**Kick-off: tube rack for the flash chromatography instrument**

Chemists using our instrument need a rack that holds 60 round-bottomed glass culture tubes, 18 x 150 mm, under the dispensing arm. They fill it with empty tubes, slide it in like a drawer, draw it out full and carry it to the bench with both hands. We expect to sell 600 a year. Factory cost should stay under €120, with no more than €5,000 for dedicated tooling.

**The bay**
- Each rack has a lane 130 mm wide. Overall length may reach 350 mm.
- Two stainless grooves guide the rack: 17 mm wide, 2 mm deep, 68 mm between centres, closed 25 mm short of the back wall.
- The nozzle travels 180 mm above the groove floor. Tube rims must sit 3 to 10 mm below it.
- Seen from the front, a fork sensor on the back wall has a 5 mm slot centred 2 mm right of the lane's centre. Its beam is 65 mm above the groove floor and 5 mm from the wall; the fork stands out 7 mm. The rack must break the beam only when home.
- A 13.56 MHz reader (ISO 15693), 10 mm left of centre and 40 mm up, must identify the rack from within 10 mm of the wall. The arm then loads the stored tube positions.

**Targets**
- Mouths within 3 mm of their stored positions.
- At least 20 mm of each tube free for gloved fingers.
- Empty mass under 1.7 kg. Filled tubes weigh up to 30 N in all.
- Slides full with 20 N or less.
- Handle takes a 100 N pull and a 40 N lift; either groove end may stop a 100 N push.
- Stays put on a 10 degree slope, however the tubes are filled.
- Works at 15 to 40 °C with splashes of hexane, ethyl acetate, methanol and water. Washed with soap and 70% ethanol. Spills must run through to the bay's leak sensor.

The designer's answer:

**What the bay and the tubes demand**

The rack weighs about 14.5 N, so with 30 N of filled tubes it reaches 44.5 N. Each filled tube puts 0.5 N on its support. The hardest single loads are a 100 N pull on the handle and a 100 N push that one groove end may have to stop alone. The fork sensor and the reader must never take that push.

**Fitting sixty tubes into one lane**

A 19 mm hole gives an 18 mm tube 1 mm of clearance. Six rows of ten would be short, but even with 2 mm webs the holes span 5 x 21 + 19 = 124 mm. That leaves 3 mm a side, and a folded edge in 1 mm sheet needs about 4. Four rows of fifteen span 313 mm on the same webs; end margins, plates, handle and tag screws take them past 350 mm.

Five rows of twelve fit. The pitch is 23 mm along and 24 mm across, which leaves webs of 4 and 5 mm. The body is 127 mm wide and 283 mm long.

**Folded steel or a moulded frame**

A moulded frame would need few pieces, but a tool this size costs tens of thousands of euros against a €5,000 limit. Laser-cut, folded 304 stainless needs almost no dedicated tooling and stands the solvents.

The decks, rails and floor are 1 mm thick and weigh about 0.98 kg together. At 1.5 mm they would add 0.49 kg and bring the rack to 1.98 kg, over the limit. Only the two end plates, which carry the handle, flag and tag, are 1.5 mm.

**Keeping the mouths under the nozzle**

One thin deck would let a tube lean until its foot met a neighbour, so a second deck with the same holes guides it. Its height is a choice. Low down, it would hold the tube straighter. But a tube can tilt about 16 degrees in the top hole alone, and 84 mm lower its tip would be 24 mm off, over the next hole. At 26.5 mm below the top deck the tip is at most 7.6 mm off, inside the 9.5 mm hole radius, so the tube finds its own hole.

The holes then act over 27.5 mm, from the top face of one deck to the underside of the other. The mouth stands 29 mm above the top deck and can move 0.5 + 29 x 1/27.5 = 1.6 mm.

The top deck's long edges fold down and the guide deck's fold up inside them, with 0.4 mm of play a side. The folds stiffen both sheets.

**A floor that drains**

The floor's top face is 23.5 mm above the groove floor, which puts the rims at 173.5 mm. A closed pan would hold a spill back from the leak sensor, so the floor is perforated, with 2 mm holes at 3.5 mm pitch. It has about 3,000 holes. Buying stock perforated sheet cut to size avoids lasering them and serves the cost target.

Each side rail is one strip: an upright lip, a large curve, a flat sole and an inner edge folded up as a bearer. The 1 mm bearer meets the floor in the 1.03 mm web between two rows of holes. The outermost tubes overhang it by 25 mm: 6 N x 25 mm on about 20 mm³ of perforated section is under 8 MPa. Liquid falls between the rails, or through two 6 mm drains in each sole.

**Sliding and stopping**

Steel soles on the steel grooves, at a friction of about 0.5, would need 22 N. Acetal runners at about 0.2 need 9 N. Each is 16 mm wide, 4 mm thick and 250 mm long, with round ends that lead it into the groove. The end plates hang 2.5 mm above the groove floor, so they clear the bay floor by 0.5 mm.

The runners meet the groove ends while the heads of the tag's screws, which stand out furthest at the rear, are still 2.85 mm from the back wall. Only weight and friction are there to hold the rack home; if it slides in the slope test, it needs a latch.

**Being seen and being known**

The sensor flag is cut and folded out of the rear plate. It stands out 4.5 mm and passes the beam by 1 mm. At 6 mm it would pass the beam by 2.5 mm, and a rack left that far short could be filled with mouths 4.1 mm off.

The tag is a bought, sealed type for metal, 4.5 mm from the wall. Centred on the rack, its screws would point straight at two tubes only 2 mm away, and a tube can lean 3.3 mm at that height. Moved 9 mm left, the screw tips fall between rows, 4.0 mm from an upright tube. A polyester size label goes on the inside of the plate.

**The handle**

The handle is a U of 8 mm 304 bar, 80 mm between centres, with 20 mm of finger room. With 100 N at mid-span and the ends taken as free to turn, 100 x 80 / 4 / 50.3 mm³ = 40 MPa, under a quarter of the yield strength. The bends have a radius of 12 mm at the bar's centre, which stretches their outside by 4 / 12 = 33%. At 7 mm it would be 57%, enough to crack the bar. Two M4 screws from inside enter its tapped ends.

**Making and joining at 600 a year**

Sheet pieces are lasered and, except for the flat front plate, folded on a press brake, with holes kept clear of the bends and reliefs beside the tabs. The rail's curve needs a radius punch. Runners are lasered from acetal sheet, then drilled and countersunk in a jig. The handle is bent, drilled, tapped and polished.

Screwing the frame together would add tapped holes and loose pieces. Welding needs only tenons, and tabs pinned through small holes. Floor sheet, tag, screws and rivets are bought.

**Order of assembly**

1. Put the rails' tenons into the front plate, pin the top deck to it and close with the rear plate. Spot weld the top deck's tabs, fuse and dress the tenons, and tack the lips.
2. Bring the guide deck in from the side and up. It has 0.15 mm of play at each end. Pin and spot weld it.
3. Lay the floor on the bearers and tack it from below.
4. Remove heat tint and passivate, before any plastic goes on.
5. Rivet on the runners, screw on the handle and tag, and stick on the label.

**Check against the brief**

- 60 tubes: met. Lane: met, 127 mm wide in 130 mm. Length: met, 317 mm over handle and tag screws, of 350 mm allowed.
- Rims: met, 6.5 mm below the nozzle, within 3 to 10 mm. Free length of tube: met, 29 mm where 20 mm is asked.
- Mouths: 1.6 mm in the rack and 2.1 mm with groove play, when the rack is fully home. Deck alignment adds to this and is to be tested.
- Mass: met, about 1.49 kg against 1.7 kg.
- Sliding force: about 9 N by calculation; starting friction to be tested.
- Handle: the bar is sound by calculation; its feet and the front plate are to be tested at 100 N and 40 N.
- Stop: 100 N over three rivets is 33 N each; to be tested.
- Slope: the worst case is two rows filled on one side, which tips at about 18 degrees. Sliding starts near 11 degrees at a friction of 0.2, so staying put is to be tested.
- Sensor: to be tested. The flag breaks the beam at home, but also over the last 1 mm before it. In a rack left that far short, mouths are up to 1.6 + √(1² + 0.5²) = 2.7 mm off, groove play included, which leaves 0.3 mm for deck alignment and for errors in flag, runners and bay together. Their tolerances have to be added up before release; if they come to more, the flag must be made adjustable or the guide deck set lower. Whether 1 mm trips every sensor is to be tested.
- Reader: position met, with the tag 4.5 mm from the wall, inside the 10 mm, and its centre 1 mm off the reader's each way; reading to be tested in a bay.
- Solvents, washing and temperature: suitable materials, with resistance to splashes, soap and 70% ethanol to be tested. Drainage: to be tested; a film can stay on the soles.
- Cost and tooling: not costed; prices for pieces, welding, punch and jigs have to be set against €120 and €5,000 before release. Brake-formed sheet, stock perforated floor and bought tag serve them.

I accept some weak spots, but one must be cured. The runners stand only 84 mm wide overall, so with two rows filled on one side, about 4 N sideways at the rims tips the rack. Standing safely on the bench is missed. It needs a bench stand on rubber feet, with sides that hold it upright and a base wider than its own; the sizes have to be worked out against a nudge, and the stand adds to the cost. The model that follows does not have the stand, and this holds up its release. Neighbouring tubes can touch at their feet. A full rack needs a second hand under the rear, but one hand will be tried. Held level by the handle alone, each foot sees 44.5 x 141.5 / 2 = 3,150 N·mm. In 6 mm bar that would be about 185 MPa in its tapped section; in the 8 mm bar it is 3,150 / 47 = 67 MPa. The 1.5 mm front plate takes the same moment and is the weaker part: its bending around the feet has to be worked out before release, and a backing plate added there if it would yield. The front plate is then to be tested with a full rack held this way. Runners and label do not bear repeated steam, nor the steel long contact with bleach. The fit rests on the groove sizes, so a bay should be measured before the runners are released.

design.py (build123d, millimetres) builds the pieces and their assembly, and ends with product, the parts list, where each made piece names the folder of its shop programs. Its other words: bodies: what moves as one, the first standing still; joins: how the copies of a body hold; joints: a tree, each at 0 in the pose drawn; loose: taken away before the rest moves; stops: copies that meet at the end of a range; order: each copy with the way it comes from, and how far; show: about six seconds of the product at work; set: formed after fitting; tube: a soft hose that may be pinched shut; prop: only held or worked on; carries: the load of its use; yearly: how many are made in a year; spec: the ratings, loads, sizes and flows of such a product.

FILE: design.py
"""Stainless fraction collector rack for 60 tubes of 18 x 150 mm. The handle is at the front (-x)."""
import math

from build123d import *


# Frame
SPAN = 280  # between the end plates, set by the top deck's tabs and the rails' shoulders
END_PLAY = 0.15  # the other ends stand this far off each plate
INNER_SPAN = SPAN - 2 * END_PLAY
SHEET = 1  # decks, rails and floor
BEND_R = 1
RELIEF_W, RELIEF_PAST = 2, 0.5

# End plates
PLATE_T, PLATE_W, PLATE_H = 1.5, 127, 142.5
PLATE_Z = 2.5  # the runners stand this far under the plates
PLATE_TOP_R, PLATE_FOOT_R = 3.5, 25

# Decks: holes for 18 x 150 culture tubes (ASTM E890)
HOLE_D, COLUMNS, ROWS, PITCH_X, PITCH_Y = 19, 12, 5, 23, 24
TOP_Z, TOP_W, TOP_FLANGE, TOP_R = 144.5, 126, 12.5, 2
GUIDE_Z, GUIDE_FLANGE, NEST_PLAY = 118, 24, 0.4
GUIDE_W = TOP_W - 2 * (SHEET + NEST_PLAY)
DECK_L = SPAN - 2 * SHEET
TAB_Y, TAB_W, TAB_R, GUIDE_TAB = 38, 26, 2, 13.5
TOP_TAB = 25
PILOT_D, TOP_PILOT, GUIDE_PILOT = 2, 14, 8  # each tab is pinned to its plate for welding, this far under its deck

# Perforated floor: stock sheet R2 T3.5 (DIN 24041)
FLOOR_L, FLOOR_W, FLOOR_Z = 279.5, 120, 22.5
PERF_D, PERF_X = 2, 3.5
PERF_Y = PERF_X * math.sin(math.radians(60))

# Side rails
RAIL_INSET, RAIL_TOP = 1.5, 33
RAIL_R, SOLE_Z = PLATE_FOOT_R - RAIL_INSET, PLATE_Z + RAIL_INSET
CURVE_Y, CURVE_Z = PLATE_W / 2 - PLATE_FOOT_R, PLATE_Z + PLATE_FOOT_R
BEARER_Y = 7.5 * PERF_Y  # the inner edge is folded up and carries the floor between two rows of holes
SOLE_MID, BEARER_MID = 31, 14.5  # places of the tenons across the sole and up the bearer
TENON_W, SLOT_PLAY = 8, 0.25
DRAIN_D, DRAIN_CENTRES = 6, 266

# Runners for the grooves in the instrument's bay; the grooves' ends stop them
TRACK, RUNNER_L, RUNNER_W, RUNNER_T = 68, 250, 16, SOLE_Z
RIVETS, RIVET_PITCH, RIVET_HOLE, RIVET_SUNK = 3, 110, 3.3, 0.5
RIVET_D, RIVET_HEAD, RIVET_BULB = 3.2, 6, 4.6
SINK_D = RIVET_HEAD + 2 * RIVET_SUNK

# Handle
BAR_D, HANDLE_CENTRES, HANDLE_REACH, HANDLE_R, HANDLE_Z = 8, 80, 24, 12, 31
HANDLE_SCREW, HANDLE_CLEAR, HANDLE_TAP_DRILL = 4, 4.5, 3.3
HANDLE_THREAD, HANDLE_DRILLED = 8, 10.5

# Window and sensor flag of the rear plate
WINDOW_W, WINDOW_H, WINDOW_R, WINDOW_Z = 15, 10, 1.5, 64.5
FLAG_H = WINDOW_H - 2 * PLATE_T
FLAG_REACH, FLAG_R = 4.5, 1.5

# Radio tag and, behind it, the size label; the tips of the tag's screws lie between the rows of tubes
TAG_Y, TAG_Z, TAG_CENTRES, TAG_SCREW, TAG_TAP_DRILL = 9, 41, 50, 3, 2.5
TAG_L, TAG_W, TAG_T, TAG_R, TAG_CLEAR = 60, 20, 4, 5, 3.4
LABEL_W, LABEL_H, LABEL_T = 40, 25, 0.2

# One culture tube, which the rack only holds
TUBE_D, TUBE_L, TUBE_WALL, TUBE_LIFT = 18, 150, 1, 125
TUBE_X, TUBE_Y, TUBE_Z = -(COLUMNS - 1) / 2 * PITCH_X, (ROWS - 1) / 2 * PITCH_Y, FLOOR_Z + SHEET

# ISO 7380 button heads: thread, length, head diameter, head height, key
M4X8, M3X8 = (HANDLE_SCREW, 8, 7.6, 2.2, 2.5), (TAG_SCREW, 8, 5.7, 1.65, 2)

FROM_BASE = (Align.CENTER, Align.MIN)


def channel(width, depth, radius):
    """Section of a sheet with both edges folded up, its back on the x axis."""
    with BuildSketch() as section:
        Rectangle(width, depth, align=FROM_BASE)
        with Locations((0, SHEET)):
            Rectangle(width - 2 * SHEET, depth, align=FROM_BASE, mode=Mode.SUBTRACT)
        fillet(section.vertices().group_by(Axis.Y)[1], radius)
        fillet(section.vertices().group_by(Axis.Y)[0], radius + SHEET)
    return section.sketch


def reliefs(span):
    """Round-cornered reliefs on both sides of each weld tab, seen from above."""
    depth = BEND_R + SHEET + RELIEF_PAST
    with BuildSketch() as slots:
        with GridLocations(span, 2 * TAB_Y, 2, 2), GridLocations(0, TAB_W + RELIEF_W, 1, 2):
            RectangleRounded(2 * depth, RELIEF_W, RELIEF_PAST)
    return slots.sketch


def weld_tabs(span, depth, pilot):
    """Four tabs, each with a pilot hole, folded down from a deck whose upper face is z = 0."""
    with BuildPart() as tabs:
        with BuildSketch(Plane.XZ.offset(TAB_Y)):
            add(channel(span, depth, BEND_R), rotation=180)
        extrude(amount=TAB_W / 2, both=True)
        fillet(tabs.edges().filter_by(Axis.X).group_by(Axis.Z)[0], TAB_R)
        with BuildSketch(Plane.YZ), Locations((-TAB_Y, -pilot)):
            Circle(PILOT_D / 2)
        extrude(amount=span, both=True, mode=Mode.SUBTRACT)
        mirror(about=Plane.XZ)
    return tabs.part


def tube_holes():
    with BuildSketch() as holes:
        with GridLocations(PITCH_X, PITCH_Y, COLUMNS, ROWS):
            Circle(HOLE_D / 2)
    return holes.sketch


def make_top_deck():
    with BuildPart() as deck:
        with BuildSketch(Plane.YZ):
            add(channel(TOP_W, TOP_FLANGE, TOP_R), rotation=180)
        extrude(amount=INNER_SPAN / 2, both=True)
        with GridLocations(SPAN, 0, 2, 1):
            Box(SPAN - DECK_L, 2 * TAB_Y + TAB_W, 2 * SHEET, mode=Mode.SUBTRACT)
        with GridLocations(SPAN, 2 * TAB_Y, 2, 2):
            Box(2 * (BEND_R + SHEET), TAB_W, 2 * SHEET, mode=Mode.SUBTRACT)
        add(weld_tabs(SPAN, TOP_TAB, TOP_PILOT))
        with BuildSketch():
            add(reliefs(SPAN))
            add(tube_holes())
        extrude(amount=-SHEET, mode=Mode.SUBTRACT)
    return deck.part


def make_guide_deck():
    with BuildPart() as deck:
        with BuildSketch(Plane.YZ), Locations((0, -SHEET)):
            add(channel(GUIDE_W, GUIDE_FLANGE, BEND_R))
        extrude(amount=DECK_L / 2, both=True)
        with GridLocations(INNER_SPAN, 2 * TAB_Y, 2, 2):
            Box(2 * (BEND_R + SHEET), TAB_W, 2 * SHEET, mode=Mode.SUBTRACT)
        add(weld_tabs(INNER_SPAN, GUIDE_TAB, GUIDE_PILOT))
        with BuildSketch():
            add(reliefs(INNER_SPAN))
            add(tube_holes())
        extrude(amount=-SHEET, mode=Mode.SUBTRACT)
    return deck.part


def tenons(play=0):
    """Section of a rail's two tenons or, with play, of their slots."""
    with BuildSketch() as section:
        with Locations((SOLE_MID, SOLE_Z + SHEET / 2)):
            Rectangle(TENON_W + play, SHEET + play)
        with Locations((BEARER_Y, BEARER_MID)):
            Rectangle(SHEET + play, TENON_W + play)
    return section.sketch


def sole_holes():
    """A rail's rivet holes, and a drain beyond each end of the runner, seen from above."""
    with BuildSketch() as holes:
        with Locations((0, TRACK / 2)), GridLocations(RIVET_PITCH, 0, RIVETS, 1):
            Circle(RIVET_HOLE / 2)
        with Locations((0, SOLE_MID)), GridLocations(DRAIN_CENTRES, 0, 2, 1):
            Circle(DRAIN_D / 2)
    return holes.sketch


def make_side_rail():
    """Lip, curve, sole and bearer in one strip; the origin is under the middle of the rack."""
    lip_y, back_y = CURVE_Y + RAIL_R, BEARER_Y - SHEET / 2
    with BuildPart() as rail:
        with BuildSketch(Plane.YZ):
            with BuildLine():
                for t in (0, SHEET):  # outer face, inner face
                    FilletPolyline((back_y + t, FLOOR_Z), (back_y + t, SOLE_Z + t), (lip_y - t, SOLE_Z + t), (lip_y - t, RAIL_TOP),
                                   radius=(BEND_R + SHEET - t, RAIL_R - t))
                Line((back_y, FLOOR_Z), (back_y + SHEET, FLOOR_Z))
                Line((lip_y, RAIL_TOP), (lip_y - SHEET, RAIL_TOP))
            make_face()
        extrude(amount=SPAN / 2, both=True)
        with BuildSketch(Plane.YZ):
            add(tenons())
        extrude(amount=SPAN / 2 + PLATE_T, both=True)
        with BuildSketch(Plane.XY.offset(SOLE_Z)):
            add(sole_holes())
        extrude(amount=SHEET, mode=Mode.SUBTRACT)
    return rail.part


def make_runner():
    """Its sliding face lies on z = 0, with the rivets' heads sunk clear of it."""
    with BuildPart() as runner:
        with BuildSketch():
            SlotOverall(RUNNER_L, RUNNER_W)
        extrude(amount=RUNNER_T)
        with Locations(Rotation(180, 0, 0)), GridLocations(RIVET_PITCH, 0, RIVETS, 1):
            CounterSinkHole(RIVET_HOLE / 2, SINK_D / 2, counter_sink_angle=90)
    return runner.part


def make_floor():
    """Cut from stock, so the staggered holes run out through its edges."""
    rows, columns, r = round(FLOOR_W / 2 / PERF_Y), round(FLOOR_L / PERF_X), PERF_D / 2
    centres = [(i * PERF_X / 2, j * PERF_Y) for j in range(-rows, rows + 1) for i in range(-columns, columns + 1) if (i + j) % 2]
    whole = [(x, y) for x, y in centres if abs(x) + r < FLOOR_L / 2 and abs(y) + r < FLOOR_W / 2]
    with BuildSketch() as outline:
        Rectangle(FLOOR_L, FLOOR_W)
        with Locations(*sorted(set(centres) - set(whole))):
            Circle(r, mode=Mode.SUBTRACT)
    with BuildPart() as floor:
        holes = [Wire.make_circle(r, Plane(origin=at)) for at in whole]
        extrude(Face(outline.face().outer_wire(), holes), amount=SHEET, dir=(0, 0, 1), clean=False)
    return floor.part


def plate_outline():
    """An end plate's face with the rails' slots and the decks' pilot holes: x across the rack, y up from the bench."""
    with BuildSketch() as outline:
        with Locations((0, PLATE_Z)):
            Rectangle(PLATE_W, PLATE_H, align=FROM_BASE)
        fillet(outline.vertices().group_by(Axis.Y)[0], PLATE_FOOT_R)
        fillet(outline.vertices().group_by(Axis.Y)[-1], PLATE_TOP_R)
        slots = add(tenons(SLOT_PLAY), mode=Mode.SUBTRACT)
        mirror(slots, about=Plane.YZ, mode=Mode.SUBTRACT)
        with Locations((0, TOP_Z - TOP_PILOT), (0, GUIDE_Z - GUIDE_PILOT)), GridLocations(2 * TAB_Y, 0, 2, 1):
            Circle(PILOT_D / 2, mode=Mode.SUBTRACT)
    return outline.sketch


def front_face():
    with BuildSketch() as face:
        add(plate_outline())
        with Locations((0, HANDLE_Z)), GridLocations(HANDLE_CENTRES, 0, 2, 1):
            Circle(HANDLE_CLEAR / 2, mode=Mode.SUBTRACT)
    return face.sketch


def make_front_plate():
    with BuildPart() as plate:
        with BuildSketch(Plane.YZ):
            add(front_face())
        extrude(amount=PLATE_T)
    return plate.part


def rear_face():
    """The rear plate's face with its window; the reliefs run on past the flag's root."""
    with BuildSketch() as face:
        add(plate_outline())
        with BuildSketch(mode=Mode.SUBTRACT) as window:
            with Locations((-WINDOW_W / 2, WINDOW_Z)):
                Rectangle(WINDOW_W, WINDOW_H)
            fillet(window.vertices().group_by(Axis.X)[0], WINDOW_R)
            with Locations((0, WINDOW_Z)), GridLocations(0, FLAG_H + PLATE_T, 1, 2):
                Circle(PLATE_T / 2)
    return face.sketch


def make_rear_plate():
    with BuildPart() as plate:
        with BuildSketch(Plane.YZ):
            add(rear_face())
            with Locations((TAG_Y, TAG_Z)), GridLocations(TAG_CENTRES, 0, 2, 1):
                Circle(TAG_SCREW / 2, mode=Mode.SUBTRACT)
        extrude(amount=PLATE_T)
        # The flag breaks the beam of the bay's fork sensor.
        with BuildSketch(Plane.XY.offset(WINDOW_Z)):
            with Locations((2 * PLATE_T, 0)):
                Circle(2 * PLATE_T)
                Circle(PLATE_T, mode=Mode.SUBTRACT)
                Rectangle(2 * PLATE_T, 2 * PLATE_T, align=Align.MAX, mode=Mode.INTERSECT)
            with Locations((2 * PLATE_T, -2 * PLATE_T)):
                Rectangle(FLAG_REACH - PLATE_T, PLATE_T, align=Align.MIN)
        extrude(amount=FLAG_H / 2, both=True)
        fillet(plate.edges().filter_by(Axis.Y).group_by(Axis.X)[-1], FLAG_R)
    return plate.part


def make_handle():
    y = HANDLE_CENTRES / 2
    with BuildPart() as handle:
        with BuildLine() as path:
            FilletPolyline((0, -y), (-HANDLE_REACH, -y), (-HANDLE_REACH, y), (0, y), radius=HANDLE_R)
        with BuildSketch(Plane.YZ), Locations((-y, 0)):
            Circle(BAR_D / 2)
        sweep(path=path.line)
        with Locations(Plane.YZ), GridLocations(HANDLE_CENTRES, 0, 2, 1):
            Hole(HANDLE_SCREW / 2, HANDLE_THREAD)
            Hole(HANDLE_TAP_DRILL / 2, HANDLE_DRILLED)
    return handle.part


def make_label():
    with BuildPart() as label:
        with BuildSketch():
            Rectangle(LABEL_W, LABEL_H)
        extrude(amount=LABEL_T)
    return label.part


def make_tag():
    with BuildPart() as tag:
        with BuildSketch():
            RectangleRounded(TAG_L, TAG_W, TAG_R)
            with GridLocations(TAG_CENTRES, 0, 2, 1):
                Circle(TAG_CLEAR / 2, mode=Mode.SUBTRACT)
        extrude(amount=TAG_T)
    return tag.part


def make_rivet():
    """As set, its head's face on z = 0; the broken mandrel that fills it is drawn with it."""
    r, grip = RIVET_D / 2, RUNNER_T + SHEET - RIVET_SUNK
    with BuildPart() as rivet:
        with BuildSketch(Plane.XZ):
            Polygon((0, 0), (RIVET_HEAD / 2, 0), (r, RIVET_HEAD / 2 - r), (r, grip), (RIVET_BULB / 2, grip),
                    (RIVET_BULB / 2, grip + r), (r, grip + RIVET_D), (0, grip + RIVET_D), align=None)
        revolve(axis=Axis.Z)
    return rivet.part


def make_tube():
    with BuildPart() as tube:
        with BuildSketch(Plane.XZ):
            for inset, mode in ((0, Mode.ADD), (TUBE_WALL, Mode.SUBTRACT)):
                with Locations((0, TUBE_L)):
                    SlotCenterToCenter(2 * TUBE_L - TUBE_D, TUBE_D - 2 * inset, rotation=90, mode=mode)
            Rectangle(TUBE_D, TUBE_L, align=Align.MIN, mode=Mode.INTERSECT)
        revolve(axis=Axis.Z)
    return tube.part


def make_screw(d, length, head_d, head_h, key):
    with BuildPart() as screw:
        with BuildSketch(Plane.XZ):
            with BuildLine():
                rim, crown = (head_d / 2, 0.15 * head_h), (0.6 * key, head_h)
                Polyline(crown, (0, head_h), (0, -length), (d / 2, -length), (d / 2, 0), (head_d / 2, 0), rim)
                RadiusArc(crown, rim, head_d / 2)
            make_face()
        revolve(axis=Axis.Z)
        chamfer(screw.edges().group_by(Axis.Z)[0], 0.12 * d)
        with BuildSketch(Plane.XY.offset(head_h)):
            RegularPolygon(key / 2, 6, major_radius=False)
        extrude(amount=-0.6 * head_h, mode=Mode.SUBTRACT)
    return screw.part


FRONT_X, REAR_X = -SPAN / 2 - PLATE_T, SPAN / 2 + PLATE_T  # outer faces of the end plates

if __name__ == "__main__":
    rail, runner, rivet = make_side_rail(), make_runner(), make_rivet()
    handle_screw, tag_screw = make_screw(*M4X8), make_screw(*M3X8)
    facing_rear = Plane.YZ.location
    assembly = Compound(children=[
        Location((FRONT_X, 0, 0)) * make_front_plate(),  # Front plate-1
        Location((SPAN / 2, 0, 0)) * make_rear_plate(),  # Rear plate-1
        Location((0, 0, TOP_Z)) * make_top_deck(),  # Top deck-1
        Location((0, 0, GUIDE_Z)) * make_guide_deck(),  # Guide deck-1
        Location((0, 0, FLOOR_Z)) * make_floor(),  # Floor-1
        *[Rotation(0, 0, turn) * rail for turn in (0, 180)],  # Side rail
        *[Location((0, side * TRACK / 2, 0)) * runner for side in (1, -1)],  # Runner
        *[Pos(Z=RIVET_SUNK) * place * rivet for place in GridLocations(RIVET_PITCH, TRACK, RIVETS, 2)],  # Rivet
        Location((FRONT_X, 0, HANDLE_Z)) * make_handle(),  # Handle-1
        *[Location((-SPAN / 2, side * HANDLE_CENTRES / 2, HANDLE_Z)) * facing_rear * handle_screw for side in (-1, 1)],  # Handle screw
        Location((REAR_X, TAG_Y, TAG_Z)) * facing_rear * make_tag(),  # Radio tag-1
        *[Location((REAR_X + TAG_T, TAG_Y + side * TAG_CENTRES / 2, TAG_Z)) * facing_rear * tag_screw for side in (-1, 1)],  # Tag screw
        Location((SPAN / 2 - LABEL_T, TAG_Y, TAG_Z)) * facing_rear * make_label(),  # Label-1
        Location((TUBE_X, TUBE_Y, TUBE_Z)) * make_tube(),  # Tube-1
    ])

STEEL = {"material": "stainless steel 304", "finish": "brushed stainless steel"}
A2 = {"material": "stainless steel 304", "finish": "stainless steel"}
PLATES, DECKS, RAILS = ["Front plate-1", "Rear plate-1"], ["Top deck-1", "Guide deck-1"], ["Side rail-1", "Side rail-2"]
RUNNERS = ["Runner-1", "Runner-2"]
HANDLE_GRIP, TUBE_GRIP = [FRONT_X - HANDLE_REACH, 0, HANDLE_Z], [TUBE_X, TUBE_Y, TUBE_Z + TUBE_L - 10]
DECK_GRIP = [0, -TOP_W / 2, TOP_Z - TOP_FLANGE / 2]
TUBE_N, RACK_N, FILLS_N = 0.17, 14.5, 15  # weights of a tube, the rack and 60 fills of 25 mL
FRICTION = 0.2  # of the acetal runners
LOADED_N = RACK_N + COLUMNS * ROWS * TUBE_N
FILLED_N = LOADED_N + FILLS_N
PUSH_N, PULL_N = round(FRICTION * LOADED_N), round(FRICTION * FILLED_N)
CARRY_N = round(FILLED_N * REAR_X / (REAR_X - HANDLE_GRIP[0]))  # the handle's share, with the other hand under the rear plate
BAY_TRAVEL = 295
ON_TUBE = {"joint": "tube", "grip": "Tube-1", "at": TUBE_GRIP, "hold": "Top deck-1",
           "by": [["Tube-1", deck] for deck in DECKS], "source": "worked"}
IN_BAY = {"mate": "instrument bay", "grip": "Handle-1", "at": HANDLE_GRIP,
          "by": ["friction of the runners in the bay's grooves"], "source": "worked"}

product = {
    "name": "Fraction collector rack for 60 tubes of 18 x 150 mm",
    "yearly": 600,
    "pieces": {
        "Front plate": {"folder": "front_plate", **STEEL},
        "Rear plate": {"folder": "rear_plate", **STEEL},
        "Top deck": {"folder": "top_deck", **STEEL},
        "Guide deck": {"folder": "guide_deck", **STEEL},
        "Side rail": {"folder": "side_rail", **STEEL},
        "Handle": {"folder": "handle", **STEEL, "finish": "polished stainless steel"},
        "Runner": {"folder": "runner", "material": "acetal (POM)", "finish": "black plastic"},
        "Label": {"folder": "label", "material": "PET", "finish": "white plastic"},
        "Floor": {"bought": f"perforated sheet R2 T3.5 (DIN 24041), {SHEET} thick, levelled, cut to {FLOOR_L} x {FLOOR_W}", **STEEL},
        "Radio tag": {"bought": "RFID screw-on tag for metal, 13.56 MHz, sealed IP68, steel eyelets, 60 x 20 x 4",
                      "material": "PPS-GF40", "finish": "black plastic", "grams": 8},
        "Handle screw": {"bought": "ISO7380 M4x8", **A2},  # 1.2 N m, with thread locker that no join names
        "Tag screw": {"bought": "ISO7380 M3x8", **A2},  # 0.5 N m, with thread locker that no join names
        "Rivet": {"bought": "blind rivet 3.2 x 8, countersunk 90 degrees, stainless A2, grip 3 to 5", "set": True, **A2},
        "Tube": {"bought": "culture tube 18 x 150, rimless", "material": "borosilicate glass 3.3", "finish": "clear", "prop": True},
    },
    "bodies": {"rack": [], "tube": ["Tube-1"]},
    "joints": [{"name": "tube", "type": "slide", "on": "rack", "moves": "tube", "at": [TUBE_X, TUBE_Y, TUBE_Z], "axis": [0, 0, 1],
                "range": [0, TUBE_LIFT], "loose": True}],
    "stops": [{"joint": "tube", "at": 0, "between": ["Tube-1", "Floor-1"]}],
    "joins": [
        *[[deck, plate, "weld"] for deck in DECKS for plate in PLATES],  # spot welds on the tabs
        *[[rail, plate, "weld"] for rail in RAILS for plate in PLATES],  # TIG: tenons fused from outside and dressed, lips tacked
        *[["Floor-1", rail, "weld"] for rail in RAILS],  # TIG tacks along the bearers, from below
        ["Label-1", "Rear plate-1", "glue"],  # self-adhesive
    ],
    "order": [
        {"put": ["Front plate-1"]},
        {"put": RAILS, "from": [1, 0, 0], "travel": 20},
        {"put": ["Top deck-1"], "from": [1, 0, 0], "travel": 20},
        {"put": ["Rear plate-1"], "from": [1, 0, 0], "travel": 20},
        {"put": ["Guide deck-1"], "path": [[0, 0, -40], [0, -140, 0]]},
        {"put": ["Floor-1"], "path": [[0, 0, 25], [0, -140, 0]]},
        {"put": RUNNERS, "from": [0, 0, -1], "travel": 20},
        {"put": [f"Rivet-{n + 1}" for n in range(2 * RIVETS)], "from": [0, 0, -1], "travel": 20},
        {"put": ["Handle-1"], "from": [-1, 0, 0], "travel": 20},
        {"put": ["Handle screw-1", "Handle screw-2"], "path": [[15, 0, 0], [0, 0, 30], [0, -120, 0]]},
        {"put": ["Radio tag-1"], "from": [1, 0, 0], "travel": 20},
        {"put": ["Tag screw-1", "Tag screw-2"], "from": [1, 0, 0], "travel": 20},
        {"put": ["Label-1"], "path": [[-20, 0, 0], [0, 0, 20], [0, -120, 0]]},
        {"put": ["Tube-1"], "from": [0, 0, 1], "travel": TUBE_LIFT},
    ],
    "show": [{"move": {"tube": TUBE_LIFT}, "seconds": 3}, {"move": {"tube": 0}, "seconds": 3}],
    "carries": [{"on": ["Floor-1"], "newtons": 30}],  # 60 tubes filled with a dense solvent
    "spec": {
        "size": [317, PLATE_W, None],
        "grams": 1490,
        "mates": [["Top deck-1", "18x150 hole"]],
        "wetted": ["Tube-1", "Floor-1", *DECKS, *RAILS, *PLATES],  # the sample meets only the tubes; the steel, its splashes
        "meets": ["water", "ethanol", "solvents"],
        "range_c": [15, 40],
        "loads": [{"on": "Handle-1", "newtons": 100, "way": [-1, 0, 0], "at": HANDLE_GRIP},
                  {"on": "Handle-1", "newtons": 40, "way": [0, 0, 1], "at": HANDLE_GRIP},
                  {"on": "Runner-1", "newtons": 100, "way": [-1, 0, 0], "at": [RUNNER_L / 2, TRACK / 2, RUNNER_T / 2]}],
        "acts": [
            {"act": "lift", "mate": "bench", "grip": "Top deck-1", "at": DECK_GRIP, "from": 0, "to": 100, "by": ["weight"],
             "curve": [[0, 0], [1, RACK_N], [100, RACK_N]], "source": "worked"},  # empty, with one hand across its middle
            {"act": "tube into hole", **ON_TUBE, "from": TUBE_LIFT, "to": 0, "curve": [[TUBE_LIFT, -TUBE_N], [0, -TUBE_N]]},
            {"act": "drawer push home, with empty tubes", **IN_BAY, "from": BAY_TRAVEL, "to": 0,
             "curve": [[BAY_TRAVEL, 0], [BAY_TRAVEL - 1, PUSH_N + 1], [BAY_TRAVEL - 5, PUSH_N], [1, PUSH_N], [0, 20]]},
            {"act": "drawer pull out, with filled tubes", **IN_BAY, "from": 0, "to": BAY_TRAVEL,
             "curve": [[0, 0], [1, PULL_N + 3], [5, PULL_N], [BAY_TRAVEL, PULL_N]]},
            {"act": "carry, filled, with both hands", "mate": "bench", "grip": "Handle-1", "at": HANDLE_GRIP, "hold": "Rear plate-1",
             "from": 0, "to": 100, "by": ["weight"], "curve": [[0, 0], [1, CARRY_N], [100, CARRY_N]], "source": "worked"},
            {"act": "tube from hole", **ON_TUBE, "from": 0, "to": TUBE_LIFT, "curve": [[0, TUBE_N], [TUBE_LIFT, TUBE_N]]},
        ],
    },
}
